**Background**

Laboratories that calibrate gyroscopes, accelerometers and inertial units must hold a unit at known angles to gravity and turn it at known rates. They need a two-axis position and rate table with a 580 mm platter: a tilt axis that carries a spin axis. The controller and drives stand in a separate cabinet, which exists already and supplies a 310 V drive bus. We expect to build 30 tables a year.

**Goals**

- Carry 40 kg, centred on the platter, with its centre of mass up to 100 mm above the mounting face.
- Turn both axes without limit: tilt at up to 300 deg/s, spin at up to 500 deg/s, both accelerating at 300 deg/s².
- Position each axis within 5 arc seconds, with the two axes square within 5 arc seconds.
- Hold the full payload at any tilt all day, and hold the tilt when power is lost.
- Let the operator lock each axis mechanically while fitting a unit.
- Bring 60 user lines of 3 A and 60 V from the base to the platter.

**Constraints**

- Existing fixtures bolt to M8 holes on a 50 mm square grid, offset 25 mm from the platter's centre lines.
- A unit on its fixture, 250 mm across and 300 mm high, clears all fixed parts at every tilt.
- With the platter level, its face is at most 1.1 m above the floor.
- The table and everything that swings on it stay within a floor area 1.2 m square.
- Mass at most 750 kg; it is set down by crane.
- Indoor laboratory, 10 to 35 °C.
- Works cost at most EUR 70,000 a table, without the cabinet.

# The design

**What the payload asks of the tilt axis**

The platter cannot sit on the tilt axis, because the spin bearings and the platter's own thickness lie between. I put its face 154 mm out. The payload's centre is then up to 254 mm from the axis, and 40 kg × 9.81 × 0.254 m = 100 N m. This must be held all day and also without power.

Acceleration comes on top. Cradle, platter and payload are estimated at 230 kg. With a generous 0.25 m radius of gyration that is 14 kg m², and at 5.24 rad/s² it takes 75 N m. The worst moment is therefore about 175 N m.

**A cradle between two housings**

An arm held from one side would leave the platter more open. Its single bearing station would carry 230 kg × 9.81 × 0.344 m = 780 N m of bending, and would tip the spin axis. Two housings on a U-shaped base share the weight instead, at about 1.1 kN each.

The platter's 290 mm radius plus 24 mm of air puts the housings' inner faces at 314 mm. Housing, plate and cover add 221 mm a side, so the table is 1,070 mm wide.

The specified unit sweeps √(125² + 454²) = 471 mm about the tilt axis. Above a deck at 205 mm, the axis must be higher than 676 mm. The loading height caps it at 946 mm. I choose 820 mm, which leaves 615 mm down to the deck and puts the level platter face at 974 mm.

**Direct drive, with two tilt motors**

A gearbox would allow a smaller motor, but adds tooth error and ripple at constant rate. Both axes are driven directly by frameless torque motors of 230 mm outside diameter.

One motor with a 65 mm stack gives 56 N m continuous, which is too little. A single stack twice as long would do, but would need a second, longer housing. One motor in each housing gives 112 N m continuous and 288 N m peak, and both housings come from one pattern. The cost aim decides this.

The spin motor has the same frame with a 25 mm stack: 22 N m continuous, 58 N m peak. Even as a solid disc the platter would have 2.6 kg m². With 0.3 for the payload, acceleration takes 2.9 × 5.24 = 15 N m.

**Balancing the platter, not the payload**

Counterweights behind the cradle balance the bare platter. Balancing the payload there too would take another 32 kg at 316 mm, and an empty table would then be out of balance by the same 100 N m. So the motors hold the payload, at 89% of their continuous torque. For long runs the fixture can bring two round steel plates, 320 × 30 mm, and longer studs to hold them under the counterweights: 38 kg × 9.81 × 0.27 m = 101 N m.

**A brake thin enough for the end cover**

The left housing's plate becomes one face of a spring-applied brake. Eighteen die springs press a 0.5 mm spring steel disc between two lining rings: 2 × 0.3 × 4.16 kN × 84 mm = 210 N m. A coil lifts the armature by 0.5 mm.

If friction reaches 0.4, the brake gives 280 N m. The weakest joint between disc and cradle, eight M6 screws of class 12.9 on a 99 mm circle, slips at about 8 × 10 kN × 0.12 × 49.5 mm = 475 N m.

For fitting units, an index plunger on the right housing enters a notched disc every 30 degrees of tilt. A sliding bolt on the cradle enters a bush under the platter and locks the spin.

**One bearing size, spread where the load overhangs**

Each of the three stations has two 100 × 140 × 20 angular contact bearings, back to back. Sharing bearings, locknuts, seals and most hub patterns serves the cost.

The tilt pairs touch. The spin pair stands 77 mm apart, because the payload hangs 174 mm beyond the front bearing. Taken between bearing centres, the payload loads that bearing with 392 × 271 / 97 = 1.1 kN. With the pair touching it would be 3.8 kN.

The aluminium cradle grows more than the iron base: 454 mm × 15 K × 11 × 10⁻⁶ = 0.075 mm from 20 to 35 °C. The right station locates the axis; the left bearings float between wave springs.

**Five arc seconds from ordinary machining**

An error of 0.01 mm across a 148 mm trunnion flange is already 14 arc seconds. Boring the cradle to a third of that is expensive. Instead a 3.5 mm steel shim lies under each trunnion and under the spin sleeve, and the fitter laps each one to the wedge that trues the axes.

Each axis has an absolute encoder ring read by two opposite heads, which cancels eccentricity.

**Materials and processes at 30 a year**

- Base and housings are sand-cast grey iron. A solid iron plinth, 920 × 604 × 140 mm, would weigh 560 kg by itself, so the underside is hollowed into ribbed cells.
- The cradle is sand-cast A356, to keep the tilting mass low.
- The platter is 304 stainless, 30 mm thick, with 16 mm pockets between the grid rows. Aluminium would need less torque, but its M8 threads would wear with each change of fixture.
- Shafts are turned and ground 42CrMo4. Sleeves and hubs are turned C45.
- The end covers are cut and bent sheet steel with welded ends.

Motors, bearings, locknuts, encoders, slip rings, brake springs, coil and linings, connectors and levelling wedges are bought.

**Wires through both axes**

Endless rotation rules out a cable loop. The lines rise from a panel in the base through the hollow left column to an 84-way slip ring in the left trunnion. They cross the cradle into the drum behind it and pass a 64-way slip ring in the spindle. The platter plugs into this ring as it is set down. Two 41-way receptacles at the rim take 30 lines each.

**Assembly and service**

1. Lay the cables into the upturned base, then set it on its wedges.
2. Bolt trunnions and spin cartridge to the cradle and lap the three shims, before any magnets are near.
3. Fit the spin motor, its encoder and its slip ring.
4. Screw an eye bolt into each housing, slide the housings over the trunnions, then fit bearings, motors, brake and encoder from the outer ends.
5. Lower the group onto the columns, line up the bores, bolt down, then drill and pin through foot, shim and column.
6. Fit the lock, the wired platter and the drum, connect the cables, close the covers and balance.

The end covers and the drum's rear disc come off to reach brake, encoders and slip rings.

**Check against the brief**

- 40 kg payload, held all day: not shown yet. It takes 100 of 112 N m, if the empty table is balanced to within 12 N m, but at standstill one phase of a motor can carry √2 times its rated rms current. The motor's maker must confirm the 56 N m at standstill, or the stacks must be longer. Holding also warms the housings, hence the balance plates for long runs; the temperature is to be tested.
- Endless rotation: met. Speeds of 300 and 500 deg/s: to be tested.
- Acceleration: met by calculation, 175 of 288 N m on tilt and 15 of 22 N m on spin.
- Positioning and squareness within 5 arc seconds: to be tested on each table. Before release I must work out how far the payload twists the trunnions and tips the spin bearings, which the encoders do not see.
- Hold without power: 210 N m against 100 N m by calculation; friction and coil force are to be tested. The spin axis has no such brake.
- Mechanical locks: met, tilt every 30 degrees, spin at one angle. The spin bolt can be shot beside its bush, so the controller must also check the angle.
- 60 user lines: met by rating for the current, but the slip rings' 3 A a way leaves no margin; the warming with all lines loaded is to be tested. The specifications of the rings, and of the cable and docking plugs on these lines, must still name 60 V.
- M8 grid: met. It includes the four places nearest the centre, without which a fixture would find its first hole √(25² + 75²) = 79 mm out. These four are blind, to keep dirt from the slip ring below. The trim weights cover a few others, but these lie 175 mm or more from a centre line, and the specified fixture reaches 250 / 2 = 125 mm.
- Unit clearance: met, 471 mm of sweep against 615 mm to the deck.
- Face height: met, 974 mm against 1,100 mm.
- Floor area: met, 1,070 mm by 942 mm with the unit swinging, against 1,200 mm each way.
- Mass: about 660 kg, from the model's volumes, against 750 kg. An M16 eye bolt on top of each housing, at 977 mm, takes the crane's sling. From eyes in the plinth, at 131 mm, the table could tip over, as cradle and platter alone put its centre of mass above 190 × 820 / 660 = 236 mm. They balance about the tilt axis at 820 mm, and housings and base have their centres lower, so the whole hangs below the eyes. The slings must hang upright from a beam, 808 mm apart, as leaning ones would draw the housings together. Each eye then carries 660 / 2 = 330 kg of its 700 kg. The lift is to be tested.
- 10 to 35 °C: the floating end allows for the growth; accuracy over the range is to be tested.
- Cost: not costed, so the EUR 70,000 stays open until the bought parts are quoted and the made ones estimated, which must come before release. The shared housing pattern, the common station parts and the lapped shims serve it.

Two costs stay with this layout. Pieces reamed together are marked as sets, so a spare must be reamed to its mate. The brake's spacers must be ground shorter when lining wear opens the gap to 0.65 mm.

design.py (build123d, millimetres) builds the pieces and their assembly, and ends with product, the parts list, where each made piece names the folder of its shop programs. Its other words: bodies: what moves as one, the first standing still; joins: how the copies of a body hold; joints: a tree, each at 0 in the pose drawn; after: joints that move first; holds_by: the pair that keeps a setting, or hand, or load; stops: copies that meet at the end of a range; followers: pushed along until they touch; springs: their two ends; cables: drawn only; order: each copy with the way it comes from, and how far; show: about six seconds of the product at work; bends: pressed aside as the other moves; carries: the load of its use; yearly: how many are made in a year; spec: the ratings, loads, sizes and flows of such a product; drives: what moves each axis; tools: tool points with their payload; tolerances: datums, sizes and fits that matter, by piece. Part 1 of 4:

FILE: design.py
"""Two-axis position and rate table with a 580 mm platter, for calibrating inertial sensors."""
import collections
import functools
import math
from typing import NamedTuple

from build123d import *


# ---- Pose and skeleton
TILT, SPIN = 120, 42  # from platter up, and from red receptacle at the cradle's +y
AXIS_Z = 820  # tilt axis above the floor
HOUSING_X = 314  # inner face of each housing
FACE_Z = 154  # platter face from the tilt axis
SPIN_NOSE_Z = 100  # nose of the spin bearing sleeve from the tilt axis
PAYLOAD_KG = 40  # with its centre up to 100 above the face: 100 N m about the tilt axis, which the motors hold all day and the brake twice over
BREAK = 0.5  # the chamfer on cut edges that a hand meets

# ---- Base
DRAFT, CELL_DRAFT = 1, 1.5
FOOT_H, PLINTH_Z, DECK_UNDER, DECK_Z, COLUMN_Z = 65, 77, 185, 205, 495
DECK_W, DECK_D, DECK_HOLE_D, DECK_ROUND = 954, 630, 60, 3
PLINTH_W, PLINTH_D = 920, 604
PAD_X, PAD_Y = 297, 186  # inner edges of the corner pads
COLUMN_X, COLUMN_D = 311, 278  # inner face and depth, at the top
COLUMN_WALL, COLUMN_ROOF, CABLE_WAY_D = 16, 38, 60
BUTTRESS_X, BUTTRESS_W, BUTTRESS_TOE = 392, 98, 296
POCKET_X, POCKET_W, POCKET_Z, POCKET_H, POCKET_BACK, POCKET_LIP = 376, 130, 135, 86, 205, 4
ANCHOR_X, ANCHOR_Y, ANCHOR_D = 356, 247, 55
SEAT_Y = 300
CELLS = [(0, 0, 296, 182), (0, 196, 296, 174), (230, 0, 128, 182), (230, 188, 128, 158), (376, 0, 128, 340)]  # x, y, w, d between the ribs
ARCHES, ARCH_Z = [(157, 0, 70, 64), (303, 0, 70, 72), (0, 100, 260, 70)], 162  # cable arches in the ribs
PANEL_W, PANEL_H, PANEL_T, PANEL_Z, WINDOW_W, WINDOW_H, PORT_PITCH = 320, 72, 3, 131, 280, 44, 48
EARTH_AT = (60, 200, DECK_UNDER)
WEDGE_X, WEDGE_Y, WEDGE_W, WEDGE_L = 408, 345, 80, 160

# ---- Housings and their covers
HEAD_R, HEAD_DROP, NECK_HALF, HEAD_LOW = 150, 141, 110, 170
FLANGE_HALF, FLANGE_TOP, SHIM_T = 136, 293, 9.6  # each shim is ground to measure, to bring the two bores level
FLANGE_LOW = AXIS_Z - COLUMN_Z - SHIM_T
BOLT_Y, BOLT_PITCH, FOOT_HOLE_D = 122, 62, 13.5
PULL_D, PULL_L, PULL_M, PULL_THREAD = 10, 60, 6, 10  # ISO 8735 pull dowel
PULL_Y, PULL_HIGH, PULL_SLANT, PULL_SEAT_D, PULL_SUNK = 90, 24, 45, 14, 8  # where it enters the tail face, above the foot's sole; the slant leads the reamer past the head
HOUSING_WALL, FACE_WALL, EDGE = 18, 24, 1.5
EYE_M, EYE_SHANK, EYE_OUT, EYE_HIGH, EYE_SEAT_D, EYE_BOSS_H = 16, 27, 90, 157, 38, 11  # a lifting eye on each housing: out from the inner face, and its seat above the tilt axis; the slings hang upright from a beam
LOOM_Y, LOOM_W, LOOM_H, MOTOR_LANE = -138, 150, 24, -62  # window for the cables in housing and end plate
CABLE_D = {"User": 11, "Motor": 10, "Feedback": 6}  # screened: 30 x 0.5 mm2 in ETFE, 4 x 1 mm2 with two pairs, and seven pairs
TILT_LINES, SPIN_LINES, DUCT_LINES = ("User", "Feedback", "User", "Motor"), ("User", "User"), ("Feedback", "User", "User", "Motor")  # side by side at each slip ring, and into the drum
GROMMET_T, GROMMET_PRESS, GROMMET_SLIT = 8, 0.4, 1
PLATE_T, PLATE_EDGE, RIM_W, RIM_H = 10, 1, 8, 14
COVER_STEP, COVER_T, COVER_DEEP, COVER_PLAY = 9, 2, 55, 0.3
COVER_SCREW_Z, COVER_SCREW_YS, COVER_SCREW_ANGLE = 8, (-6, -97), 45

# ---- Bearing stations: z runs from the output face to the tail
BEARING_D, BEARING_OD, BEARING_B, BALL_D, BALLS = 100, 140, 20, 11, 26  # ISO 15 size 71920
JOURNAL_D, JOURNAL_BAND = BEARING_D + 0.01, [-0.007, 0.008]  # 100 k5: the inner rings sit tight, which brings the pairs up to their working preload
NECK_D, SHAFT_BORE, PILOT_D = 108, 58, 90
LAP_T = 3.5  # a shim under each trunnion and the spin sleeve; it is lapped to the wedge that brings the trunnions in line, and the spin axis square to them
SLEEVE_D, LIP_D, LIP_T, SHOULDER_D, SLEEVE_FLANGE_D, SLEEVE_FLANGE_T = 160, 132, 6, 128, 200, 14
SEAL_T, SEAL_GAP, SEAL_PRESS = 10, 0.5, 0.13  # the aluminium ring stays tight in its steel sleeve down to -10 C
INNER_SPACER_D, OUTER_SPACER_BORE = 110, 130
CAP_D, CAP_T, CAP_SPIGOT, CAP_GAP, WAVE_H = 166, 8, 4, 0.5, 2.5
NUT_D, NUT_B, NUT_PITCH = 130, 28, 2  # precision locknut M100, locked from its face
MOTOR_D, MOTOR_RIM, GAP_D, AIR_GAP, ROTOR_BORE, END_TURNS, MAGNET_OVER, SLOTS, POLES = 230, 5, 180, 0.6, 150, 10, 2, 48, 44
MOTOR_ROOM_D, STATOR_RING_L, PLATE_SPIGOT = 224, 11, 3
STATOR_PLAY, ROTOR_PLAY = 1, 0.5  # they take up the scatter in a motor's length, so that the plate seats on the casting alone, and the encoder hub on the rotor's hub
STATOR_DEEP = PLATE_SPIGOT + STATOR_PLAY + STATOR_RING_L  # from the tail face to the stack
HUB_FLANGE_D, HUB_FLANGE_T, HUB_BORE, HUB_WEB, HUB_PILOT_L, HUB_RECESS_D, REGISTER_D, REGISTER_T = 162, 5, 56, 18, 14, 134, 100, 3
CLAMP_T, BOSS_D, BOSS_H, WELL_D = 6, 112, 31, 78  # the encoder hub
RING_D, RING_BORE, RING_T, RING_GAP = 114, 86, 8, 0.8
HEAD_L, HEAD_W, HEAD_H, HEAD_ANGLES = 36, 17, 16, (45, 225)
BRACKET_IN, BRACKET_OUT, BRACKET_W, BRACKET_PAD, BRACKET_T = 62, 102, 38, 5, 8
PLATE_HOLE_D, SPIN_PLATE_D, LEAD_R, LEAD_HOLE_D, BOND_AT = 150, 252, 109, 8, (90, -8)  # the last is the lug that takes the earth on to the platter
BRAKE_D, BRAKE_BORE, BRAKE_L, BRAKE_FLOOR, ARMATURE_D, ARMATURE_T = 210, 116, 23, 5, 206, 10  # the brake is built on the left plate, whose sunk floor is its counter face
LINING_D, LINING_BORE, LINING_T, BRAKE_DISC_T, BRAKE_PLAY, BRAKE_CLAMP_T = 180, 156, 1.5, 0.5, 0.25, 4  # the play is on each side of the disc, when the brake is lifted
COIL_ROOM_D, COIL_ROOM_BORE, COIL_H, COIL_PLAY, COIL_SUNK = 176, 138, 12, 0.5, 1
BRAKE_POSTS, POST_D, POST_PLAY, BRAKE_LEAD_ANGLE = 6, 10, 0.2, 157.5
SPRING_D, SPRING_ROD, SPRING_FREE, SPRING_L, SPRING_RATE, SPRINGS_BETWEEN = 12.5, 6.3, 25, 19, 42, 3  # ISO 10243 die springs, three between each two posts
INLET_W, INLET_L, INLET_FOOT_T, INLET_SCREW_Y, INLET_Z, INLET_NOSE = 22, 58, 4, 23, 30, 18  # a motor's angled socket
PLUG_D, PLUG_L, PLUG_M, PLUG_PITCH, PLUG_THREAD = 19, 41, 16, 0.75, 7
BOARD_L, BOARD_W, BOARD_T, BOARD_R, BOARD_ANGLE, BOARD_LIFT = 60, 42, 1.6, 95, 135, 6
HEAD_PLUG_Y, LOOM_PLUG_Y, PLUG_Z = -12, 8, 2.2  # the sockets at both ends of the board
BOARD_POSTS = [(x, y) for x in (-10, 10) for y in (-15, 15)]
SLIP_D, SLIP_FLANGE_T, SLIP_SHAFT_D, TILT_SLIP_L, SPIN_SLIP_L = 54, 4, 26, 170, 190
SLIP_HEAD_W, SLIP_HEAD_LOW, SLIP_HEAD_TOP, SLIP_PLUG_Z, SLIP_PITCH, TONGUE_W, TONGUE_Y = 28, 38, 63, 53, 26, 22, 34  # a slip ring's still end, with its sockets
ARM_W, ARM_T, ARM_FROM, SPIN_POST, ARM_POSTS = 40, 2, 18, 30, [(-12, 100), (12, 100)]
STOW_D, STOW_T, STOW_Z, STOW_NOTCHES, STOW_PIN, STOW_TRAVEL = 203, 12, 42, 12, 10, 8
PLUNGER_M, PLUNGER_THREAD, PLUNGER_HEX, PLUNGER_GAP, PLUNGER_SLOT_W = 16, 26, 8, 1, 22
STOW_BLOCK_L, STOW_BLOCK_W, STOW_FOOT_W, STOW_FOOT_T = 24, 26, 48, 11
FIT, SEAT_FIT, GROUND_FIT = 0.03, 0.09, 0.01  # a spigot's clearance in a turned seat, in a milled one, and where a ground one sets an axis
DOWEL_OVER, TIGHT = 0.01, {6: 5.98, 8: 7.98}  # a dowel is m6; the piece that keeps it takes the stock undersize reamer, the piece that comes off it the full size
DOWEL_SLOT = 1  # a dowel that only clocks a piece stands in a slot, so much longer than wide, which points at the spigot or the other dowel
FLOAT_FIT = 0.02  # the left bearings slide in their sleeve, on anti-fretting paste; a bought ring keeps its size, so the bore is ground over


class Station(NamedTuple):
    """The lengths of one bearing station, from its spacer, its motor's stack and the tail face that its plate is bolted to; its sleeve's clearance, and the shim under the sleeve's flange."""
    spacer: float
    stack: float
    tail: float
    fit: float
    shim: float = 0
    bearings = property(lambda s: SEAL_T + 2 * BEARING_B + s.spacer)  # where the second bearing ends
    sleeve = property(lambda s: s.bearings + CAP_SPIGOT)
    floor = property(lambda s: s.sleeve - SLEEVE_FLANGE_T)  # the face that the sleeve is bolted to
    flange = property(lambda s: s.floor + s.shim)
    thread = property(lambda s: s.bearings + NUT_B + 0.5)  # where the locknut's thread ends
    stator = property(lambda s: s.tail - STATOR_DEEP - s.stack)
    rotor = property(lambda s: s.stator - MAGNET_OVER - ROTOR_PLAY)
    hub = property(lambda s: s.rotor - HUB_FLANGE_T)
    clamp = property(lambda s: s.stator + s.stack + MAGNET_OVER)  # where the rotor's hub ends
    shaft = property(lambda s: s.clamp - HUB_WEB)


TILT_END, SPIN_END = Station(0, 65, 154, GROUND_FIT), Station(77, 25, 201, SEAT_FIT, LAP_T)  # the spin sleeve's shim sets its axis square; its clearance only shifts it
COLUMN_MID = HOUSING_X + TILT_END.tail / 2

# ---- Cradle
CRADLE_X, CRADLE_Y, SIDE_HALF, FLAT_HALF, CRADLE_FRONT, CRADLE_BACK, LID_T = 231, 178, 106, 80, 79, -95, 3
CRADLE_WALL, SIDE_WALL, CRADLE_FLOOR, BARREL_R, MOTOR_BARREL_R, RIB_T, RIB_ANGLE = 14, 32, -78, 100, 131, 14, 50
TRUNNION_FLANGE_D, TRUNNION_FLANGE_T, TRUNNION_SPIGOT_D, SPIGOT_L = 148, 31, 70, 5
SPOT_FACE_D, SPOT_FACE = 149, 4  # it takes each trunnion's shim
COLLAR_D, DRUM_Z, DRUM_PILOT_D = 340, -98, 254
DRUM_D, DRUM_BORE, DRUM_L, DRUM_FLANGE_T, DISC_T, DISC_SPIGOT = 320, 292, 126, 10, 16, 4
DUCT_R, DUCT_W, DUCT_L, DUCT_PITCH, SENSOR_WAY_D = 138, 20, 64, 14, 8  # cable ways into the drum
DRUM_NOTCH_R, DRUM_NOTCH_W, DRUM_NOTCH_L = 130, 56, 28
STACK_X, PAD_T = 128, 0.5
WEIGHTS = {"large": (68, 38), "small": (48, 38), "medium": (64, 76), "long": (68, 114)}
LOCK_R, LOCK_PIN_D, LOCK_TIP, LOCK_TRAVEL = 192, 18, 103, 14
LOCK_W, LOCK_FROM, LOCK_TO, LOCK_BASE_W, LOCK_BASE_T = 28, 10, 82, 50, 4  # the pin is greased, and its tail is flush with the body when it is drawn
HANDLE_Z, HANDLE_D, HANDLE_REACH = 57, 10, 49
HANDLE_M, HANDLE_STUD, HANDLE_RELIEF = 8, 14, (6.2, 2)  # the stud, and its relief's diameter and width
DETENT_Z, DETENT_W, DETENT_FLANK, SENSOR_Z = 48, 5, 30, LOCK_FROM + LOCK_TRAVEL / 2
LOCK_FLAT_Y, LOCK_FLAT_END = 3.5, SENSOR_Z - 0.5  # a flat on the pin's tail: the switch loses the pin before its tip comes into the bush's way

# ---- Platter
PLATTER_D, PLATTER_T, GRID, GRID_R = 580, 30, 50, 260
PLATTER_BACK = FACE_Z - PLATTER_T
SPINDLE_FLANGE_D, SPINDLE_FLANGE_T, SPINDLE_SPIGOT_D, CENTRE_PCD = 158, 20, 80, 135  # the flange passes through the sleeve's seat
SLOT_W, SLOT_DEEP, SLOT_R, SLOT_CORNER, HUB_R, CROSS_RIB_Y = 34, 16, 272, 11, 95, 115
WAY_W, WAY_DEEP, DUCT_COVER_W, DUCT_COVER_T, DUCT_COVER_SPAN = 24, 18, 56, 1.5, (84, 280)
DOCK_D, DOCK_IN, DOCK_FLANGE_D, DOCK_FLANGE_T, DOCK_PCD, PLATTER_EARTH_Y = 36, 10, 56, 3, 46, 70  # the plug that the platter brings to the spin slip ring
PORT_R, PORT_FLANGE_T, PORT_HIGH, PORT_REAR = 262, 2.5, 14, 9.5
MOUNT_W, MOUNT_T, MOUNT_IN, MOUNT_LEG, MOUNT_DROP, NOTCH_Y, NOTCH_W = 44, 10, 240, 4, 22, 285, 54
BLOCK_X, BLOCK_W, BLOCK_L, BLOCK_H, GROOVE_W, GROOVE_DEEP = -265, 22, 92, 42, 24, 8
BUSH_D, BUSH_H, BUSH_BORE, BUSH_SHANK_D, BUSH_SHANK_L, BUSH_PRESS = 28, 17, 18.5, 22, 12, 0.05
TRIMS = [(225, 75, 16), (-225, -75, -17), (225, -25, 60)]  # grid hole of each trim weight, and its pad's angle
TRIM_PAD_W, TRIM_PAD_L = 70, 106


class Shell(NamedTuple):
    """A MIL-DTL-26482 square flange receptacle: its flange, its screws' pitch, its barrel, and the UNEF thread behind with its pitch."""
    flange: float
    screws: float
    barrel: float
    rear: float
    pitch: float
    hole = property(lambda s: math.ceil(s.rear + 0.5))
    corners = property(lambda s: [(a * s.screws / 2, b * s.screws / 2) for a in SIDES for b in SIDES])


SIZE_14, SIZE_16, SIZE_20 = Shell(28.6, 23, 22.2, 22.2, 1.27), Shell(31, 24.6, 25.4, 25.4, 1.27), Shell(36.5, 29.4, 31.8, 30.2, 1.41)

UP, DOWN = (Align.CENTER, Align.CENTER, Align.MIN), (Align.CENTER, Align.CENTER, Align.MAX)
SIDES = (1, -1)
LEAN = math.tan(math.radians(DRAFT))
COARSE = {3: 0.5, 4: 0.7, 5: 0.8, 6: 1, 8: 1.25, 12: 1.75, 16: 2}
CORE = {(8, 1.25): 6.8, (12, 1.75): 10.2}


# ---------------------------------------------------------------- holes and sections
class Holes(NamedTuple):
    """Like holes: their mouths, the way in, and "drill", "ream", "tap" or "slot". through: the thickness, if they break through. sink: a counterbore's diameter and depth. edge: the chamfer at the mouth."""
    name: str
    at: list
    way: tuple
    kind: str
    d: float
    depth: float
    through: float = 0
    sink: tuple = (0, 0)
    fine: float = 0
    edge: float = 0
    mouth = property(lambda h: h.sink[0] or h.d)
    pitch = property(lambda h: h.fine or COARSE[h.d])
    core = property(lambda h: CORE.get((h.d, h.pitch), h.d - h.pitch))
    drilled = property(lambda h: h.through or h.depth + (3 * h.pitch if h.kind == "tap" else 0))

    def seats(self):
        """Where the screws of these holes bear."""
        return [Plane(Vector(p) + Vector(self.way) * self.sink[1], z_dir=-Vector(self.way)).location for p in self.at]


def drill(*groups):
    """Cuts groups of holes into the part that is being built."""
    for holes in groups:
        steps = [(holes.d, holes.depth), holes.sink] + ([(holes.core, holes.drilled)] if holes.kind == "tap" and holes.drilled > holes.depth else [])
        with Locations(*[Plane(p, z_dir=-Vector(holes.way)) for p in holes.at]):
            for d, depth in steps:
                if d:
                    Cylinder(d / 2, depth, align=DOWN, mode=Mode.SUBTRACT)
            if holes.edge:
                Cone(holes.mouth / 2 - holes.edge, holes.mouth / 2 + holes.edge, 2 * holes.edge, align=DOWN, mode=Mode.SUBTRACT)


def dowel_slot(holes):
    """The mouth of a slot along x, in place of a dowel's round hole."""
    with BuildSketch(Plane(holes.at[0])) as slot:
        SlotCenterToCenter(DOWEL_SLOT, holes.d)
    return slot.sketch


def moved(holes, place):
    """The same holes, seen from the frame in which place is given."""
    return holes._replace(at=[tuple((place * Pos(*p)).position) for p in holes.at], way=tuple((place * Pos(*holes.way)).position - place.position))


def polar(r, angle):
    return r * math.cos(math.radians(angle)), r * math.sin(math.radians(angle))


def circle_of(pcd, count, z, first=0):
    return [(*polar(pcd / 2, first + k * 360 / count), z) for k in range(count)]


def at_height(points, z):
    return [(p[0], p[1], z) for p in points]


def side_by_side(lines, pitch):
    """Each of a row of cables, with its place from the row's middle."""
    return [(line, (k - (len(lines) - 1) / 2) * pitch) for k, line in enumerate(lines)]


def turned_by(points, angle):
    return [tuple(Vector(p).rotate(Axis.Z, angle)) for p in points]


def broken(corners):
    """The points of a half section from (r, z) or (r, z, chamfer) corners."""
    points = []
    for before, corner, after in zip(corners[-1:] + corners, corners, corners[1:] + corners[:1]):
        here = Vector(*corner[:2])
        ends = [here + (Vector(*other[:2]) - here).normalized() * corner[2] for other in (before, after)] if corner[2:] else [here]
        points += [(p.X, p.Y) for p in ends]
    return points


def half_section(corners):
    with BuildSketch(Plane.XZ) as section:
        Polygon(*broken(corners), align=None)
    return section.sketch


def ring_section(bore, d, low, high, edge=0.5):
    return [(bore / 2, low, edge), (d / 2, low, edge), (d / 2, high, edge), (bore / 2, high, edge)]


def bore_section(*steps):
    """The room of a stepped bore, from (diameter, z) corners."""
    return half_section([(0, steps[0][1]), *[(d / 2, z) for d, z in steps], (0, steps[-1][1])])


TO_FLOOR, TO_SKY = (0, 0, -1), (0, 0, 1)

# ---------------------------------------------------------------- base
FOOT_BOLTS = [(k * BOLT_PITCH, s * BOLT_Y) for k in (-1, 0, 1) for s in SIDES]  # about the column's middle
FEET = {s: Pos(s * COLUMN_MID, 0, COLUMN_Z) * Rot(0, 0, 90 - 90 * s) for s in SIDES}  # on each column's top, with x toward the housing's tail
PULL_WAY = -Vector(1, 0, 0).rotate(Axis.Y, -PULL_SLANT)
# Once the two bores are in line and bolted down, the fitter drills and reams these through foot, shim and column in one go
FOOT_DOWELS = Holes("foot dowels", [tuple(Vector(TILT_END.tail / 2, s * PULL_Y, SHIM_T + PULL_HIGH) - PULL_WAY * PULL_SUNK) for s in SIDES], tuple(PULL_WAY), "ream",
                    PULL_D, 2 * PULL_SUNK + PULL_L + 0.5, sink=(PULL_SEAT_D, 2 * PULL_SUNK))
COLUMN_DOWELS = [moved(FOOT_DOWELS, foot) for foot in FEET.values()]
PANEL_SCREWS = [(x, s * 29) for x in (-150, -50, 50, 150) for s in SIDES]
CLIPS = {-1: (28, 22), 1: (16, 16)}  # bundle, and its distance from the screw: five cables on the left, two on the right
COLUMN_TAPS = Holes("housing bolts", [(s * COLUMN_MID + x, y, COLUMN_Z) for s in SIDES for x, y in FOOT_BOLTS], TO_FLOOR, "tap", 12, 26)
BASE_UNDER_HOLES = [
    Holes("cable clips", [(s * ARCHES[1][0], CLIPS[s][1], ARCH_Z) for s in SIDES], TO_SKY, "tap", 5, 12),
    Holes("earth screw", [EARTH_AT], TO_SKY, "tap", 6, 11)]
PANEL_TAPS = Holes("connector panel", [(x, SEAT_Y, PANEL_Z + z) for x, z in PANEL_SCREWS], (0, -1, 0), "tap", 4, 10.5)
PANEL_PLANE, WINDOW_DEEP = Plane((0, SEAT_Y, PANEL_Z), (1, 0, 0), (0, 1, 0)), 30


def quadrants(rows):
    return sorted({(a * x, b * y, w, d) for x, y, w, d in rows for a in SIDES for b in SIDES})


def upright(inset, top, tip):
    """A column and its two buttresses, or with an inset the room in them."""
    outer = DECK_W / 2 - LEAN * (COLUMN_Z - DECK_UNDER) + 0.5
    foot = DECK_Z if inset else DECK_UNDER + 5
    with BuildPart() as column:
        with BuildSketch(Plane.XY.offset(foot)):
            with Locations((BUTTRESS_X, 0)):
                Rectangle(BUTTRESS_W - 2 * inset, 2 * BUTTRESS_TOE - 3 * inset)
        with BuildSketch(Plane.XY.offset(tip)):
            with Locations((BUTTRESS_X, 0)):
                Rectangle(BUTTRESS_W - 2 * inset - 2 * LEAN * (tip - foot), COLUMN_D - 2 * inset - 10)
        loft(ruled=True)
        fillet(column.edges().filter_by(lambda e: foot + 1 < e.center().Z < tip - 1), 6)
        with BuildSketch(Plane.XY.offset(top)):
            with Locations(((COLUMN_X + outer) / 2, 0)):
                RectangleRounded(outer - COLUMN_X - 2 * inset - 2 * LEAN * (top - COLUMN_Z), COLUMN_D - 2 * inset - 2 * LEAN * (top - COLUMN_Z), 8 if inset else 4)
        extrude(amount=foot - top, taper=-DRAFT)
    return column.part


@functools.cache
def base_body(stock=0):
    """The base as the sand forms it, without its cored rooms; stock lies on the column tops and under the pads."""
    top = COLUMN_Z + stock
    with BuildPart() as half:
        with BuildSketch(Plane.YZ) as deck:
            with Locations((0, DECK_UNDER)):
                Trapezoid(DECK_D, DECK_Z - DECK_UNDER, 90 - DRAFT, align=(Align.CENTER, Align.MIN))
            fillet(deck.vertices().group_by(Axis.Y)[-1], DECK_ROUND)
        extrude(amount=DECK_W / 2 + 60)
        add(upright(0, top, COLUMN_Z - 2))
        fillet(half.edges().filter_by(lambda e: e.is_interior), 8)
        with BuildSketch(Plane.XY.offset(DECK_UNDER)):
            RectangleRounded(DECK_W, DECK_D + 2, 8)
        extrude(amount=top - DECK_UNDER, taper=DRAFT, mode=Mode.INTERSECT)
        fillet(half.edges().filter_by(Axis.Y).filter_by_position(Axis.Z, DECK_Z - 0.1, DECK_Z + 0.1).group_by(Axis.X)[-1], DECK_ROUND - 0.5)
    with BuildPart() as base:
        add(half.part)
        mirror(about=Plane.YZ)
        with BuildSketch(Plane.XY.offset(DECK_UNDER)):
            RectangleRounded(PLINTH_W, PLINTH_D, 6)
        extrude(amount=FOOT_H - stock - DECK_UNDER, taper=DRAFT)
        fillet(base.edges().filter_by_position(Axis.Z, DECK_UNDER - 0.1, DECK_UNDER + 0.1).filter_by(lambda e: e.is_interior), 2.5)
        for w, d in ((2 * PAD_X, DECK_D), (DECK_W, 2 * PAD_Y)):  # only the corner pads reach the wedges
            with BuildSketch(Plane.XY.offset(PLINTH_Z)):
                Rectangle(w, d)
            extrude(amount=-20, taper=-CELL_DRAFT, mode=Mode.SUBTRACT)
        for rows, roof in ((quadrants(CELLS), DECK_UNDER), ([r for r in quadrants(ARCHES) if r[1] >= 0], ARCH_Z)):
            for x, y, w, d in rows:
                add(Pos(x, y, roof) * cell(w, d), mode=Mode.SUBTRACT)
    return base.part


@functools.cache
def cell(w, d):
    """A room between the ribs under the deck."""
    with BuildPart() as room:
        with BuildSketch():
            RectangleRounded(w, d, 12)
        extrude(amount=-DECK_UNDER, taper=-CELL_DRAFT)
        fillet(room.edges().group_by(Axis.Z)[-1], 8)
    return room.part


@functools.cache
def column_room():
    """The cored inside of the right column, with its ways through the deck and the top."""
    with BuildPart() as room:
        add(upright(COLUMN_WALL, COLUMN_Z - COLUMN_ROOF, COLUMN_Z - COLUMN_ROOF - 12))
        fillet(room.edges().group_by(Axis.Z)[-1], 6)
        fillet(room.edges().group_by(Axis.Z)[0], 4)
        with BuildSketch(Plane.XY.offset(DECK_Z + 10)):
            with Locations((CELLS[-1][0] + 6, 0)):
                RectangleRounded(96, 200, 16)
        extrude(amount=-70, taper=CELL_DRAFT)
        with Locations((COLUMN_MID, 0, COLUMN_Z - COLUMN_ROOF - 5)):
            Cone(CABLE_WAY_D / 2 + 1, CABLE_WAY_D / 2 - 1, COLUMN_ROOF + 40, align=UP)
    return room.part


@functools.cache
def corner_pocket():
    """The cored pocket at the rear right corner."""
    with BuildPart() as pocket:
        with BuildSketch(Plane.XZ.offset(-PLINTH_D / 2 - 10)) as mouth:
            with Locations((POCKET_X, POCKET_Z)):
                Rectangle(POCKET_W, POCKET_H)
            fillet(mouth.vertices().group_by(Axis.Y)[0], 12)
            fillet(mouth.vertices().group_by(Axis.Y)[-1], 6)
        extrude(amount=PLINTH_D / 2 + 10 - POCKET_BACK, taper=DRAFT)
        fillet(pocket.edges().group_by(Axis.Y)[0], 3)
        with BuildSketch(Plane((POCKET_X, PLINTH_D / 2 - LEAN * (DECK_UNDER - POCKET_Z), POCKET_Z), (1, 0, 0), (0, 1, -LEAN))):  # on the plinth's wall, to round the mouth
            Rectangle(POCKET_W + 2 * POCKET_LIP + 0.5, POCKET_H + 2 * POCKET_LIP + 0.5)
        extrude(amount=15)
        fillet(pocket.edges().filter_by(lambda e: e.is_interior), POCKET_LIP)
    return pocket.part


def both_sides(shape):
    return [shape, shape.mirror(Plane.YZ)]


def four_corners(shape):
    return both_sides(shape) + both_sides(shape.mirror(Plane.XZ))


ANCHORS = [(a * ANCHOR_X, b * ANCHOR_Y) for a in SIDES for b in SIDES]


def panel_seat():
    with BuildSketch() as seat:
        RectangleRounded(PANEL_W + 4, PANEL_H + 4, 11)
    return seat.sketch


def panel_window():
    with BuildSketch() as window:
        RectangleRounded(WINDOW_W, WINDOW_H, 7)
    return window.sketch


def make_base():
    with BuildPart() as base:
        add(base_body())
        add(both_sides(column_room()) + four_corners(corner_pocket()), mode=Mode.SUBTRACT)
        with Locations((0, 0, DECK_Z)):
            Cylinder(DECK_HOLE_D / 2, DECK_Z - DECK_UNDER, align=DOWN, mode=Mode.SUBTRACT)
        with Locations(*at_height(ANCHORS, FOOT_H)):
            Cylinder(ANCHOR_D / 2, POCKET_Z - FOOT_H, align=UP, mode=Mode.SUBTRACT)
        chamfer(base.edges().group_by(Axis.Z)[0] + [edge for top in base.faces().group_by(Axis.Z)[-1] for edge in top.outer_wire().edges()], BREAK)  # pads and column tops
        extrude(PANEL_PLANE * panel_seat(), amount=5, mode=Mode.SUBTRACT)
        extrude(PANEL_PLANE * panel_window(), amount=-WINDOW_DEEP, mode=Mode.SUBTRACT)
        drill(COLUMN_TAPS, *COLUMN_DOWELS, *BASE_UNDER_HOLES, PANEL_TAPS)
    return base.part


def housing_shim_plan():
    with BuildSketch() as plan:
        RectangleRounded(TILT_END.tail, 2 * FLANGE_HALF, 3)
        Circle(CABLE_WAY_D / 2, mode=Mode.SUBTRACT)
        with Locations(*FOOT_BOLTS):
            Circle(FOOT_HOLE_D / 2, mode=Mode.SUBTRACT)
    return plan.sketch


def make_housing_shim():
    with BuildPart() as shim:
        extrude(housing_shim_plan(), amount=SHIM_T)
        drill(FOOT_DOWELS)
    return shim.part


PORTS = [(SIZE_20, "User shell", "Red pin insert", "User backshell"), (SIZE_14, "Spin feedback shell", "Spin feedback insert", "Feedback backshell"),
         (SIZE_20, "User shell", "Blue pin insert", "User backshell"), (SIZE_16, "Spin power shell", "Spin power insert", "Spin power backshell"),
         (SIZE_20, "Power shell", "Power insert", "Power backshell"), (SIZE_14, "Feedback shell", "Black insert", "Feedback backshell")]  # the last two are the tilt's; no drive's plug fits another port
PORT_XS = [x for _, x in side_by_side(PORTS, PORT_PITCH)]
PANEL_HOLES = Holes("panel screws", at_height(PANEL_SCREWS, PANEL_T), TO_FLOOR, "drill", 4.5, PANEL_T, PANEL_T)
PANEL_PORT_TAPS = Holes("receptacles", [(x + a, b, PANEL_T) for x, (shell, *_) in zip(PORT_XS, PORTS) for a, b in shell.corners], TO_FLOOR, "tap", 3, PANEL_T, PANEL_T)


def make_connector_panel():
    with BuildPart() as panel:
        with BuildSketch():
            RectangleRounded(PANEL_W, PANEL_H, 9)
            for x, (shell, *_) in zip(PORT_XS, PORTS):
                with Locations((x, 0)):
                    Circle(shell.hole / 2, mode=Mode.SUBTRACT)
        extrude(amount=PANEL_T)
        chamfer(panel.faces().sort_by(Axis.Z)[-1].outer_wire().edges(), BREAK)
        drill(PANEL_HOLES, PANEL_PORT_TAPS)
    return panel.part


SLEEVE_PCD, CAP_PCD, HUB_PCD, CLAMP_PCD, PLATE_PCD, RING_PCD, WELL_PCD, TRUNNION_PCD, BRAKE_PCD = 182, 151, 74, 136, 242, 99, 67, 128, 192
RELIEF_W, RELIEF_DEEP, WELL_ANGLE = 3, 1.5, 75
WAVE_Z = SEAL_T - WAVE_H  # the seat of the inner wave spring


def seat_section(st):
    """The bores for sleeve and stator, in a housing or the cradle."""
    return bore_section((SLEEVE_D, 0), (SLEEVE_D, st.floor - 1), (SLEEVE_D + 2, st.floor), (MOTOR_ROOM_D, st.floor), (MOTOR_ROOM_D, st.stator),
                        (MOTOR_D + 0.05, st.stator), (MOTOR_D + 0.05, st.tail - 1), (MOTOR_D + 2.05, st.tail))


def seat_holes(st):
    return [Holes("sleeve screws", circle_of(SLEEVE_PCD, 6, st.floor), TO_FLOOR, "tap", 8, 18),
            Holes("plate screws", circle_of(PLATE_PCD, 8, st.tail, 22.5), TO_FLOOR, "tap", 5, 12)]


def sleeve_section(st, shoulder=SEAL_T, play=0):
    outer, flange, bore = (SLEEVE_D - st.fit) / 2, SLEEVE_FLANGE_D / 2, (BEARING_OD + play) / 2
    return [(LIP_D / 2, 0, 0.5), (outer, 0, 1), (outer, st.flange), (flange, st.flange, 1), (flange, st.sleeve, 1), (bore, st.sleeve, 1), (bore, shoulder),
            (SHOULDER_D / 2, shoulder, 0.3), (SHOULDER_D / 2, LIP_T), (LIP_D / 2, LIP_T)]


def sleeve_holes(st):
    return [Holes("flange screws", circle_of(SLEEVE_PCD, 6, st.sleeve), TO_FLOOR, "drill", 9, st.sleeve - st.flange, st.sleeve - st.flange),
            Holes("cap screws", circle_of(CAP_PCD, 6, st.sleeve, 30), TO_FLOOR, "tap", 5, 11)]


def turned(corners, *holes):
    """A piece that is revolved from its half section, and drilled."""
    with BuildPart() as piece:
        revolve(half_section(corners), Axis.Z)
        drill(*holes)
    return piece.part


def make_tilt_sleeve():
    return turned(sleeve_section(TILT_END), *sleeve_holes(TILT_END))


def make_floating_sleeve():  # the left one: a wave spring stands between its shoulder and the bearing
    return turned(sleeve_section(TILT_END, WAVE_Z, FLOAT_FIT), *sleeve_holes(TILT_END))


def make_spin_sleeve():
    return turned(sleeve_section(SPIN_END), *sleeve_holes(SPIN_END))


def flat_ring(bore, d, thickness, *holes):
    """A ring that is cut from sheet; holes: a diameter, and the places where it is cut."""
    with BuildPart() as ring:
        with BuildSketch():
            Circle(d / 2)
            Circle(bore / 2, mode=Mode.SUBTRACT)
            for across, places in holes:
                with Locations(*at_height(places, 0)):
                    Circle(across / 2, mode=Mode.SUBTRACT)
        extrude(amount=thickness)
    return ring.part


def make_spin_shim():
    return flat_ring(SLEEVE_D + 0.6, SLEEVE_FLANGE_D, LAP_T, (9, sleeve_holes(SPIN_END)[0].at))


SEAL_R, SEAL_GROOVES, SEAL_GROOVE_W = NECK_D / 2 + SEAL_GAP, (1.5, 3.5), 1
SEAL_SECTION = ring_section(2 * SEAL_R, LIP_D + SEAL_PRESS, 0, LIP_T)


def make_labyrinth_ring():
    with BuildPart() as ring:
        revolve(half_section(SEAL_SECTION), Axis.Z)
        with Locations(*[(0, 0, z) for z in SEAL_GROOVES]):  # grease grooves
            Cylinder(SEAL_R + SEAL_GROOVE_W, SEAL_GROOVE_W, align=UP, mode=Mode.SUBTRACT)
    return ring.part


INNER_SPACER_SECTION = ring_section(BEARING_D + 0.05, INNER_SPACER_D, 0, SPIN_END.spacer)
OUTER_SPACER_SECTION = ring_section(OUTER_SPACER_BORE, BEARING_OD - 0.05, 0, SPIN_END.spacer)


def make_spin_inner_spacer():
    return turned(INNER_SPACER_SECTION)


def make_spin_outer_spacer():
    return turned(OUTER_SPACER_SECTION)


CAP_HOLES = Holes("cap screws", circle_of(CAP_PCD, 6, CAP_T, 30), TO_FLOOR, "drill", 5.5, CAP_T, CAP_T, (9.5, 5))


def cap_section(spigot):
    pilot = (BEARING_OD - FIT) / 2
    return [(LIP_D / 2, -spigot, 0.5), (pilot, -spigot, 0.5), (pilot, 0), (CAP_D / 2, 0, 0.5), (CAP_D / 2, CAP_T, 0.5), (LIP_D / 2, CAP_T, 0.5)]


def make_bearing_cap():  # its flange stands clear of the sleeve, so that the screws clamp the outer rings
    return turned(cap_section(CAP_SPIGOT + CAP_GAP), CAP_HOLES)


def make_floating_cap():  # seats on the sleeve: the left bearings float between two wave springs, and follow the cradle's thermal growth
    return turned(cap_section(CAP_SPIGOT - WAVE_H), CAP_HOLES)


def shaft_section(st, spigot_d, flange_d, back, flange_t, shim=0):
    """A hollow shaft: spigot, flange, neck, bearing seat, locknut thread and the pilot for the rotor hub."""
    bore, spigot, tip = SHAFT_BORE / 2, (spigot_d - GROUND_FIT) / 2, back - shim - SPIGOT_L + 1
    return [(bore, tip, 1), (spigot, tip, 0.5), (spigot, back), (flange_d / 2, back, 1), (flange_d / 2, back + flange_t, 1), (NECK_D / 2, back + flange_t), (NECK_D / 2, SEAL_T, 0.5),
            (JOURNAL_D / 2, SEAL_T), (JOURNAL_D / 2, relief_z(st) + 1), (BEARING_D / 2, relief_z(st) + 2),
            (BEARING_D / 2, st.thread, 1.5), ((PILOT_D - FIT) / 2, st.thread), ((PILOT_D - FIT) / 2, st.shaft, 1), (bore, st.shaft, 1)]


def shaft_end_holes(st):  # eight screws of class 12.9 hold 670 N m by friction alone, and two fitted dowels stand behind them
    return [Holes("hub screws", circle_of(HUB_PCD, 8, st.shaft, 22.5), TO_FLOOR, "tap", 8, 15.5), Holes("hub dowels", circle_of(HUB_PCD, 2, st.shaft), TO_FLOOR, "ream", TIGHT[8], 12.5)]


def relief_z(st):
    return st.bearings - 2


def shaft(st, corners, flange_holes):
    with BuildPart() as piece:
        revolve(half_section(corners), Axis.Z)
        with BuildSketch(Plane.XZ):  # relief between the ground seat and the thread
            with Locations((BEARING_D / 2 - RELIEF_DEEP, relief_z(st))):
                Rectangle(2 * RELIEF_DEEP, RELIEF_W, align=Align.MIN)
        revolve(axis=Axis.Z, mode=Mode.SUBTRACT)
        drill(*flange_holes, *shaft_end_holes(st))
    return piece.part


TRUNNION_SEAT, SPINDLE_BACK = CRADLE_X - SPOT_FACE - HOUSING_X, SPIN_NOSE_Z - PLATTER_BACK
TRUNNION_BACK = TRUNNION_SEAT + LAP_T
TRUNNION_SECTION = shaft_section(TILT_END, TRUNNION_SPIGOT_D, TRUNNION_FLANGE_D, TRUNNION_BACK, TRUNNION_FLANGE_T, LAP_T)
TRUNNION_BOLTS = Holes("flange screws", circle_of(TRUNNION_PCD, 8, TRUNNION_BACK + TRUNNION_FLANGE_T, 22.5), TO_FLOOR, "drill", 9, TRUNNION_FLANGE_T, TRUNNION_FLANGE_T, (14, 9))
TRUNNION_DOWEL = Holes("flange dowel", circle_of(TRUNNION_PCD, 1, TRUNNION_BACK), TO_SKY, "slot", 8, 9)
SPINDLE_SECTION = shaft_section(SPIN_END, SPINDLE_SPIGOT_D, SPINDLE_FLANGE_D, SPINDLE_BACK, SPINDLE_FLANGE_T)
SPINDLE_HOLES = [Holes("platter screws", circle_of(CENTRE_PCD, 8, SPINDLE_BACK, 22.5), TO_SKY, "tap", 8, SPINDLE_FLANGE_T, SPINDLE_FLANGE_T),
                 Holes("platter dowel", circle_of(CENTRE_PCD, 1, SPINDLE_BACK, 90), TO_SKY, "ream", TIGHT[8], 10)]


def make_trunnion():
    with BuildPart() as trunnion:
        add(shaft(TILT_END, TRUNNION_SECTION, [TRUNNION_BOLTS]))
        extrude(dowel_slot(TRUNNION_DOWEL), amount=TRUNNION_DOWEL.depth, mode=Mode.SUBTRACT)
    return trunnion.part


def make_trunnion_shim():
    return flat_ring(TRUNNION_SPIGOT_D + 0.6, TRUNNION_FLANGE_D, LAP_T, (9, TRUNNION_BOLTS.at + TRUNNION_DOWEL.at))


def make_spindle():
    return shaft(SPIN_END, SPINDLE_SECTION, SPINDLE_HOLES)


CLAMP_SCREWS = Holes("clamp screws", circle_of(CLAMP_PCD, 6, CLAMP_T), TO_FLOOR, "drill", 6.6, CLAMP_T, CLAMP_T)  # class 12.9: 500 N m by friction alone
CLAMP_DOWELS = Holes("clamp dowels", circle_of(CLAMP_PCD, 2, CLAMP_T, 30), TO_FLOOR, "ream", 6, CLAMP_T, CLAMP_T)


def hub_section(st):
    seat, step, mouth, register = (ROTOR_BORE - FIT) / 2, st.rotor, st.shaft - HUB_PILOT_L, st.clamp - REGISTER_T
    return [(HUB_RECESS_D / 2, st.hub, 0.5), (HUB_FLANGE_D / 2, st.hub, 0.5), (HUB_FLANGE_D / 2, step, 0.5), (seat, step), (seat, st.clamp, 1), (REGISTER_D / 2, st.clamp, 0.5),
            (REGISTER_D / 2, register), (HUB_BORE / 2, register, 0.5), (HUB_BORE / 2, st.shaft, 0.5), (PILOT_D / 2, st.shaft), (PILOT_D / 2, mouth, 1), (HUB_RECESS_D / 2, mouth)]


def hub_holes(st):
    web, register = HUB_WEB - REGISTER_T, st.clamp - REGISTER_T
    screws, dowels = shaft_end_holes(st)
    return [Holes("shaft screws", at_height(screws.at, register), TO_FLOOR, "drill", 9, web, web, (14, 8.5)),
            Holes("shaft dowels", at_height(dowels.at, register), TO_FLOOR, "ream", 8, web, web),
            Holes("jacking screws", circle_of(HUB_PCD, 2, register, 90), TO_FLOOR, "tap", 8, web, web),  # they bear on the shaft's end, and draw the rotor against its magnets
            Holes("encoder hub screws", at_height(CLAMP_SCREWS.at, st.clamp), TO_FLOOR, "tap", 6, 12),
            Holes("encoder hub dowels", at_height(CLAMP_DOWELS.at, st.clamp), TO_FLOOR, "ream", TIGHT[CLAMP_DOWELS.d], 10.5)]


def make_tilt_rotor_hub():
    return turned(hub_section(TILT_END), *hub_holes(TILT_END))


def make_spin_rotor_hub():
    return turned(hub_section(SPIN_END), *hub_holes(SPIN_END))


PILOT_H, REGISTER_LOW = RING_T - 2, 0.5 - REGISTER_T
WELL_FLOOR = CLAMP_T - REGISTER_LOW
WELL_TAPS = Holes("screws in the well", circle_of(WELL_PCD, 4, CLAMP_T, WELL_ANGLE), TO_FLOOR, "tap", 5, WELL_FLOOR, WELL_FLOOR)
WELL_DOWELS = Holes("stow disc dowels", circle_of(WELL_PCD, 2, CLAMP_T, WELL_ANGLE + 45), TO_FLOOR, "ream", TIGHT[6], WELL_FLOOR, WELL_FLOOR)
RING_TAPS = Holes("ring screws", circle_of(RING_PCD, 6, BOSS_H, 30), TO_FLOOR, "tap", 4, 10)


def end_hub_section(boss):
    """A hub at the end of a rotor's: register, flange, a boss with its pilot, and the well."""
    bore, register, pilot = SLIP_D / 2 + 0.05, (REGISTER_D - FIT) / 2, (RING_BORE - FIT) / 2
    return [(bore, REGISTER_LOW, 0.5), (register, REGISTER_LOW, 0.5), (register, 0), (HUB_FLANGE_D / 2, 0, 0.5), (HUB_FLANGE_D / 2, CLAMP_T, 0.5), (BOSS_D / 2, CLAMP_T), (BOSS_D / 2, boss, 0.5),
            (pilot, boss), (pilot, boss + PILOT_H, 0.5), (WELL_D / 2, boss + PILOT_H, 0.5), (WELL_D / 2, CLAMP_T), (bore, CLAMP_T, 0.5)]


def make_encoder_hub():  # its flange is the stop of the bonded rotor; its boss takes an encoder ring, its well the spin slip ring or the stow disc
    return turned(end_hub_section(BOSS_H), CLAMP_SCREWS, CLAMP_DOWELS, WELL_TAPS, WELL_DOWELS, RING_TAPS)


STATOR_RING_SECTION = ring_section(MOTOR_ROOM_D - 1, MOTOR_D - 0.1, 0, STATOR_RING_L)


def make_stator_ring():  # pushed home on the stack and bonded in with it, as its second stop
    return turned(STATOR_RING_SECTION)


# ---- what the tail plates carry; z = 0 is the station's tail face
CLAMP_Z = MAGNET_OVER - STATOR_DEEP  # the encoder hub's seat
WELL_Z = CLAMP_Z + CLAMP_T
HEAD_IN = RING_D / 2 + RING_GAP

HEAD_SCREWS, BRACKET_SCREWS = [(68, s * 9) for s in SIDES], [(92, s * 11) for s in SIDES]
STOW_FACE = STOW_D / 2 + PLUNGER_GAP + PLUNGER_THREAD  # where the plunger's hexagon seats
STOW_SCREWS = [(STOW_FACE - STOW_BLOCK_L / 2 + 1, s * 18.5) for s in SIDES]
STOW_DOWELS = Holes("stow block dowels", [(STOW_FACE - STOW_BLOCK_L / 2 + s * 6.5, 0, PLATE_T) for s in SIDES], TO_FLOOR, "ream", TIGHT[6], 7.5)
BOARD = Rot(0, 0, BOARD_ANGLE - 90) * Pos(0, BOARD_R, PLATE_T + BOARD_LIFT)
PLATE_FULL, PLATE_PILOT_D = PLATE_T + PLATE_SPIGOT, MOTOR_D - SEAT_FIT
PLATE_SCREWS = Holes("plate screws", circle_of(PLATE_PCD, 8, PLATE_T, 22.5), TO_FLOOR, "drill", 5.5, PLATE_T, PLATE_T)
BRACKET_TAPS = Holes("brackets", [p for a in HEAD_ANGLES for p in turned_by(at_height(BRACKET_SCREWS, PLATE_T), a)], TO_FLOOR, "tap", 4, 9.5, PLATE_FULL)
BOARD_TAPS = Holes("board posts", [tuple((BOARD * Pos(x, y, -BOARD_LIFT)).position) for x, y in BOARD_POSTS], TO_FLOOR, "tap", 3, 8, PLATE_FULL)


class Inlet(NamedTuple):
    """Where a motor's socket stands on its plate, and the lug that earths the plate."""
    x: float
    lug: tuple
    lead = property(lambda s: (math.copysign(LEAD_R, s.x), 0))

    def holes(self, thickness):
        screws = [(self.x, s * INLET_SCREW_Y) for s in SIDES]
        return [Holes("motor lead", at_height([self.lead], PLATE_T), TO_FLOOR, "drill", LEAD_HOLE_D, PLATE_FULL, PLATE_FULL),
                Holes("motor socket and earth", at_height([*screws, self.lug], PLATE_T), TO_FLOOR, "tap", 4, PLATE_T, thickness)]


TILT_INLET, SPIN_INLET = Inlet(-117, (-121, -75)), Inlet(LEAD_R, (88, -58))
END_PLATE_HOLES = [PLATE_SCREWS, BRACKET_TAPS, BOARD_TAPS, *TILT_INLET.holes(PLATE_T), Holes("stow block", at_height(STOW_SCREWS, PLATE_T), TO_FLOOR, "tap", 5, PLATE_T, PLATE_T), STOW_DOWELS]
SPIN_PLATE_HOLES = [PLATE_SCREWS, BRACKET_TAPS, BOARD_TAPS, *SPIN_INLET.holes(PLATE_FULL),
                    Holes("arm posts and the platter's earth", at_height([*ARM_POSTS, BOND_AT], PLATE_T), TO_FLOOR, "tap", 4, 9.5, PLATE_FULL)]
SPIN_PLATE_SECTION = [(PLATE_HOLE_D / 2, -PLATE_SPIGOT, 0.5), (PLATE_PILOT_D / 2, -PLATE_SPIGOT, 0.5), (PLATE_PILOT_D / 2, 0), (SPIN_PLATE_D / 2, 0, 0.5), (SPIN_PLATE_D / 2, PLATE_T, 0.5), (PLATE_HOLE_D / 2, PLATE_T, 0.5)]


def make_spin_plate():
    return turned(SPIN_PLATE_SECTION, *SPIN_PLATE_HOLES)


BRACKET_TAPS_M3 = Holes("read head", at_height(HEAD_SCREWS, BRACKET_PAD), TO_FLOOR, "tap", 3, BRACKET_PAD, BRACKET_PAD)


def bracket_outline():
    with BuildSketch() as outline:
        with Locations(((BRACKET_IN + BRACKET_OUT) / 2, 0)):
            RectangleRounded(BRACKET_OUT - BRACKET_IN, BRACKET_W, 3)
    return outline.sketch


def bracket_slots():
    with BuildSketch() as slots:  # to set the read head's gap
        with Locations(*BRACKET_SCREWS):
            SlotCenterToCenter(2, 4.5)
    return slots.sketch


def make_head_bracket():
    with BuildPart() as bracket:
        extrude(bracket_outline(), amount=BRACKET_T)
        with Locations((HEAD_IN + HEAD_W, 0, BRACKET_PAD)):  # the read head lies against this step
            Box(2 * HEAD_W, 2 * BRACKET_W, BRACKET_T, align=(Align.MAX, Align.CENTER, Align.MIN), mode=Mode.SUBTRACT)
        extrude(bracket_slots(), amount=BRACKET_T, mode=Mode.SUBTRACT)
        drill(BRACKET_TAPS_M3)
    return bracket.part


ARM_HOLES = Holes("posts", at_height(ARM_POSTS, ARM_T), TO_FLOOR, "drill", 4.5, ARM_T, ARM_T)


def make_torque_arm():  # its fork keeps a slip ring's shaft from turning and carries none of its weight
    with BuildPart() as arm:
        with BuildSketch():
            with Locations((0, ARM_FROM)):
                RectangleRounded(ARM_W, ARM_POSTS[0][1] + 8 - ARM_FROM, 4, align=(Align.CENTER, Align.MIN))
                RectangleRounded(TONGUE_W + 0.3, 2 * (TONGUE_Y + 3 - ARM_FROM), 2, mode=Mode.SUBTRACT)
        extrude(amount=ARM_T)
        drill(ARM_HOLES)
    return arm.part


def make_junction_board():
    with BuildPart() as board:
        with BuildSketch():
            RectangleRounded(BOARD_L, BOARD_W, 2)
            with Locations(*BOARD_POSTS):
                Circle(1.6, mode=Mode.SUBTRACT)
        extrude(amount=BOARD_T)
    return board.part


STOW_LOW, STOW_TOP = STOW_Z - STOW_T / 2, STOW_Z + STOW_T / 2
STOW_SECTION = [(25, WELL_Z, 0.5), ((WELL_D - SEAT_FIT) / 2, WELL_Z, 1), ((WELL_D - SEAT_FIT) / 2, STOW_LOW), (STOW_D / 2, STOW_LOW, 0.5), (STOW_D / 2, STOW_TOP, 0.5), (25, STOW_TOP, 0.5)]
STOW_HOLES = [Holes("hub screws", circle_of(WELL_PCD, 4, STOW_TOP, WELL_ANGLE), TO_FLOOR, "drill", 5.5, STOW_TOP - WELL_Z, STOW_TOP - WELL_Z, (9.5, 8)),
              Holes("lightening holes", circle_of(136, 6, STOW_TOP), TO_FLOOR, "drill", 24, STOW_T, STOW_T)]
STOW_DISC_DOWELS = Holes("hub dowels", at_height(WELL_DOWELS.at, WELL_Z), TO_SKY, "ream", 6, 10)  # they carry both motors' peak against the pin, at 4.3 kN each


def make_stow_disc():
    with BuildPart() as disc:
        revolve(half_section(STOW_SECTION), Axis.Z)
        with BuildSketch(Plane.XY.offset(STOW_LOW)):
            with PolarLocations(STOW_D / 2, STOW_NOTCHES):
                SlotCenterToCenter(2 * STOW_TRAVEL, STOW_PIN + 0.2)
        extrude(amount=STOW_T, mode=Mode.SUBTRACT)
        drill(*STOW_HOLES, STOW_DISC_DOWELS)
    return disc.part


STOW_BLOCK_TOP = STOW_Z + STOW_BLOCK_W / 2
STOW_FEET = Holes("feet", at_height(STOW_SCREWS, PLATE_T + STOW_FOOT_T), TO_FLOOR, "drill", 5.5, STOW_FOOT_T, STOW_FOOT_T)
STOW_BLOCK_DOWEL, STOW_BLOCK_SLOT = (Holes("plate dowel", [p], TO_SKY, kind, 6, 10) for p, kind in zip(STOW_DOWELS.at, ("ream", "slot")))
PLUNGER_TAP = Holes("index plunger", [(STOW_FACE, 0, STOW_Z)], (-1, 0, 0), "tap", PLUNGER_M, STOW_BLOCK_L, STOW_BLOCK_L, fine=1.5)


def stow_block_outline():
    with BuildSketch(Plane.YZ.offset(STOW_FACE - STOW_BLOCK_L)) as outline:
        with Locations((0, PLATE_T)):
            Rectangle(STOW_FOOT_W, STOW_FOOT_T, align=(Align.CENTER, Align.MIN))
            Rectangle(STOW_BLOCK_W, STOW_BLOCK_TOP - PLATE_T, align=(Align.CENTER, Align.MIN))
    return outline.sketch


def make_stow_block():
    with BuildPart() as block:
        extrude(stow_block_outline(), amount=STOW_BLOCK_L)
        fillet(block.edges().filter_by(Axis.Z).filter_by(lambda e: abs(e.center().Y) > STOW_BLOCK_W / 2), 4)
        extrude(dowel_slot(STOW_BLOCK_SLOT), amount=STOW_BLOCK_SLOT.depth, mode=Mode.SUBTRACT)
        drill(STOW_FEET, STOW_BLOCK_DOWEL, PLUNGER_TAP)
    return block.part


# Eighteen springs press the armature with 4.2 kN, and the disc is gripped on both sides: 2 x 0.3 x 4.2 kN x 84 mm = 210 N m.
# It stands lifted. They then push with 4.5 kN; the coil pulls 6.5 kN across the full gap on 48 V, and holds 8.4 kN on 16 V. At a gap of 0.65 the spacers are ground down again.
BRAKE_DISC_Z, BRAKE_GAP = BRAKE_FLOOR + LINING_T + BRAKE_PLAY, 2 * BRAKE_PLAY
ARMATURE_Z = BRAKE_DISC_Z + BRAKE_DISC_T + BRAKE_PLAY + LINING_T
POLE_Z, BRAKE_BOSS_H = ARMATURE_Z + ARMATURE_T, BRAKE_DISC_Z - CLAMP_Z
BRAKE_TOP, COIL_TOP, POST_L = POLE_Z + BRAKE_L, POLE_Z + COIL_SUNK + COIL_H, POLE_Z - BRAKE_FLOOR
BRAKE_RECESS_D, BRAKE_STEPS = ARMATURE_D + 2, SPRINGS_BETWEEN + 1
BRAKE_RING = circle_of(BRAKE_PCD, BRAKE_POSTS * BRAKE_STEPS, POLE_Z, 30)
POSTS, SPRING_SEATS = BRAKE_RING[::BRAKE_STEPS], [p for k, p in enumerate(BRAKE_RING) if k % BRAKE_STEPS]
BRAKE_TAPS = Holes("brake screws", at_height(POSTS, BRAKE_FLOOR), TO_FLOOR, "tap", 5, BRAKE_FLOOR + PLATE_SPIGOT, BRAKE_FLOOR + PLATE_SPIGOT)
BRAKE_PLATE_HOLES = [PLATE_SCREWS, *TILT_INLET.holes(PLATE_T)]
BRAKE_HUB_TAPS = Holes("disc screws", circle_of(RING_PCD, 8, BRAKE_BOSS_H), TO_FLOOR, "tap", 6, 13)
BRAKE_CLAMP_HOLES = Holes("disc screws", at_height(BRAKE_HUB_TAPS.at, BRAKE_CLAMP_T), TO_FLOOR, "drill", 6.6, BRAKE_CLAMP_T, BRAKE_CLAMP_T)
ARMATURE_SECTION = ring_section(BRAKE_BORE, ARMATURE_D, ARMATURE_Z, POLE_Z)
ARMATURE_HOLES = Holes("spacers", POSTS, TO_FLOOR, "drill", POST_D + POST_PLAY, ARMATURE_T, ARMATURE_T)
BRAKE_SPACER_SECTION = [(2.75, 0), (POST_D / 2, 0, 0.3), (POST_D / 2, POST_L, 0.3), (2.75, POST_L)]
BRAKE_BODY_SECTION = ring_section(BRAKE_BORE, BRAKE_D, POLE_Z, BRAKE_TOP)
BRAKE_HOLES = Holes("brake screws", at_height(POSTS, BRAKE_TOP), TO_FLOOR, "drill", 5.5, BRAKE_L, BRAKE_L, (9.5, 5))
BRAKE_ARM_TAPS = Holes("torque arm", at_height(ARM_POSTS, BRAKE_TOP), TO_FLOOR, "tap", 4, 8)
SPRING_POCKETS = Holes("springs", SPRING_SEATS, TO_SKY, "drill", SPRING_D, SPRING_L)
COIL_LEAD_Z, COIL_WALL = COIL_TOP - COIL_H / 2, (BRAKE_D - COIL_ROOM_D) / 2 + 0.5
COIL_LEAD_HOLE = Holes("coil lead", [(*polar(BRAKE_D / 2, BRAKE_LEAD_ANGLE), COIL_LEAD_Z)], (*polar(-1, BRAKE_LEAD_ANGLE), 0), "drill", 4.5, COIL_WALL, COIL_WALL)


def make_brake_hub():  # the left rotor's stop; its boss takes the brake's disc, its well the tilt slip ring
    return turned(end_hub_section(BRAKE_BOSS_H), CLAMP_SCREWS, CLAMP_DOWELS, WELL_TAPS, BRAKE_HUB_TAPS)


def make_brake_rotor():  # a spring disc without backlash; its windows let it bend onto the plate's lining, and follow the floating bearings
    return flat_ring(RING_BORE + 0.4, LINING_D, BRAKE_DISC_T, (BRAKE_CLAMP_HOLES.d, BRAKE_CLAMP_HOLES.at), (16, circle_of((BOSS_D + LINING_BORE) / 2, 12, 0)))


def make_brake_clamp_ring():
    return flat_ring(RING_BORE + 0.4, BOSS_D, BRAKE_CLAMP_T, (BRAKE_CLAMP_HOLES.d, BRAKE_CLAMP_HOLES.at))


def make_brake_spacer():  # the six are ground to length together; they set the air gap, and the armature slides on them and passes its torque to them
    return turned(BRAKE_SPACER_SECTION)


def make_brake_armature():
    return turned(ARMATURE_SECTION, ARMATURE_HOLES)


def make_brake_body():
    with BuildPart() as body:
        revolve(half_section(BRAKE_BODY_SECTION), Axis.Z)
        with BuildSketch(Plane.XY.offset(POLE_Z)):  # the coil's groove
            Circle(COIL_ROOM_D / 2)
            Circle(COIL_ROOM_BORE / 2, mode=Mode.SUBTRACT)
        extrude(amount=COIL_TOP - POLE_Z, mode=Mode.SUBTRACT)
        drill(BRAKE_HOLES, BRAKE_ARM_TAPS, SPRING_POCKETS, COIL_LEAD_HOLE)
    return body.part


# ---------------------------------------------------------------- tilt housings and covers, in the station's frame with y up
def head_outline(inset=0.0, corner=4.0):
    """A housing's head: a round top, straight sides and bevelled lower corners."""
    bevel = math.atan2(HEAD_LOW - HEAD_DROP, HEAD_R - NECK_HALF)
    r, low = HEAD_R - inset, HEAD_LOW - inset
    drop, half = HEAD_DROP - inset * math.tan(math.pi / 4 - bevel / 2), NECK_HALF - inset * math.tan(bevel / 2)
    with BuildSketch() as outline:
        with BuildLine():
            Polyline((-r, 0), (-r, -drop), (-half, -low), (half, -low), (r, -drop), (r, 0))
            ThreePointArc((r, 0), (0, r), (-r, 0))
        make_face()
        if corner:
            fillet(outline.vertices().filter_by(lambda v: v.Y < -1), corner)
    return outline.sketch
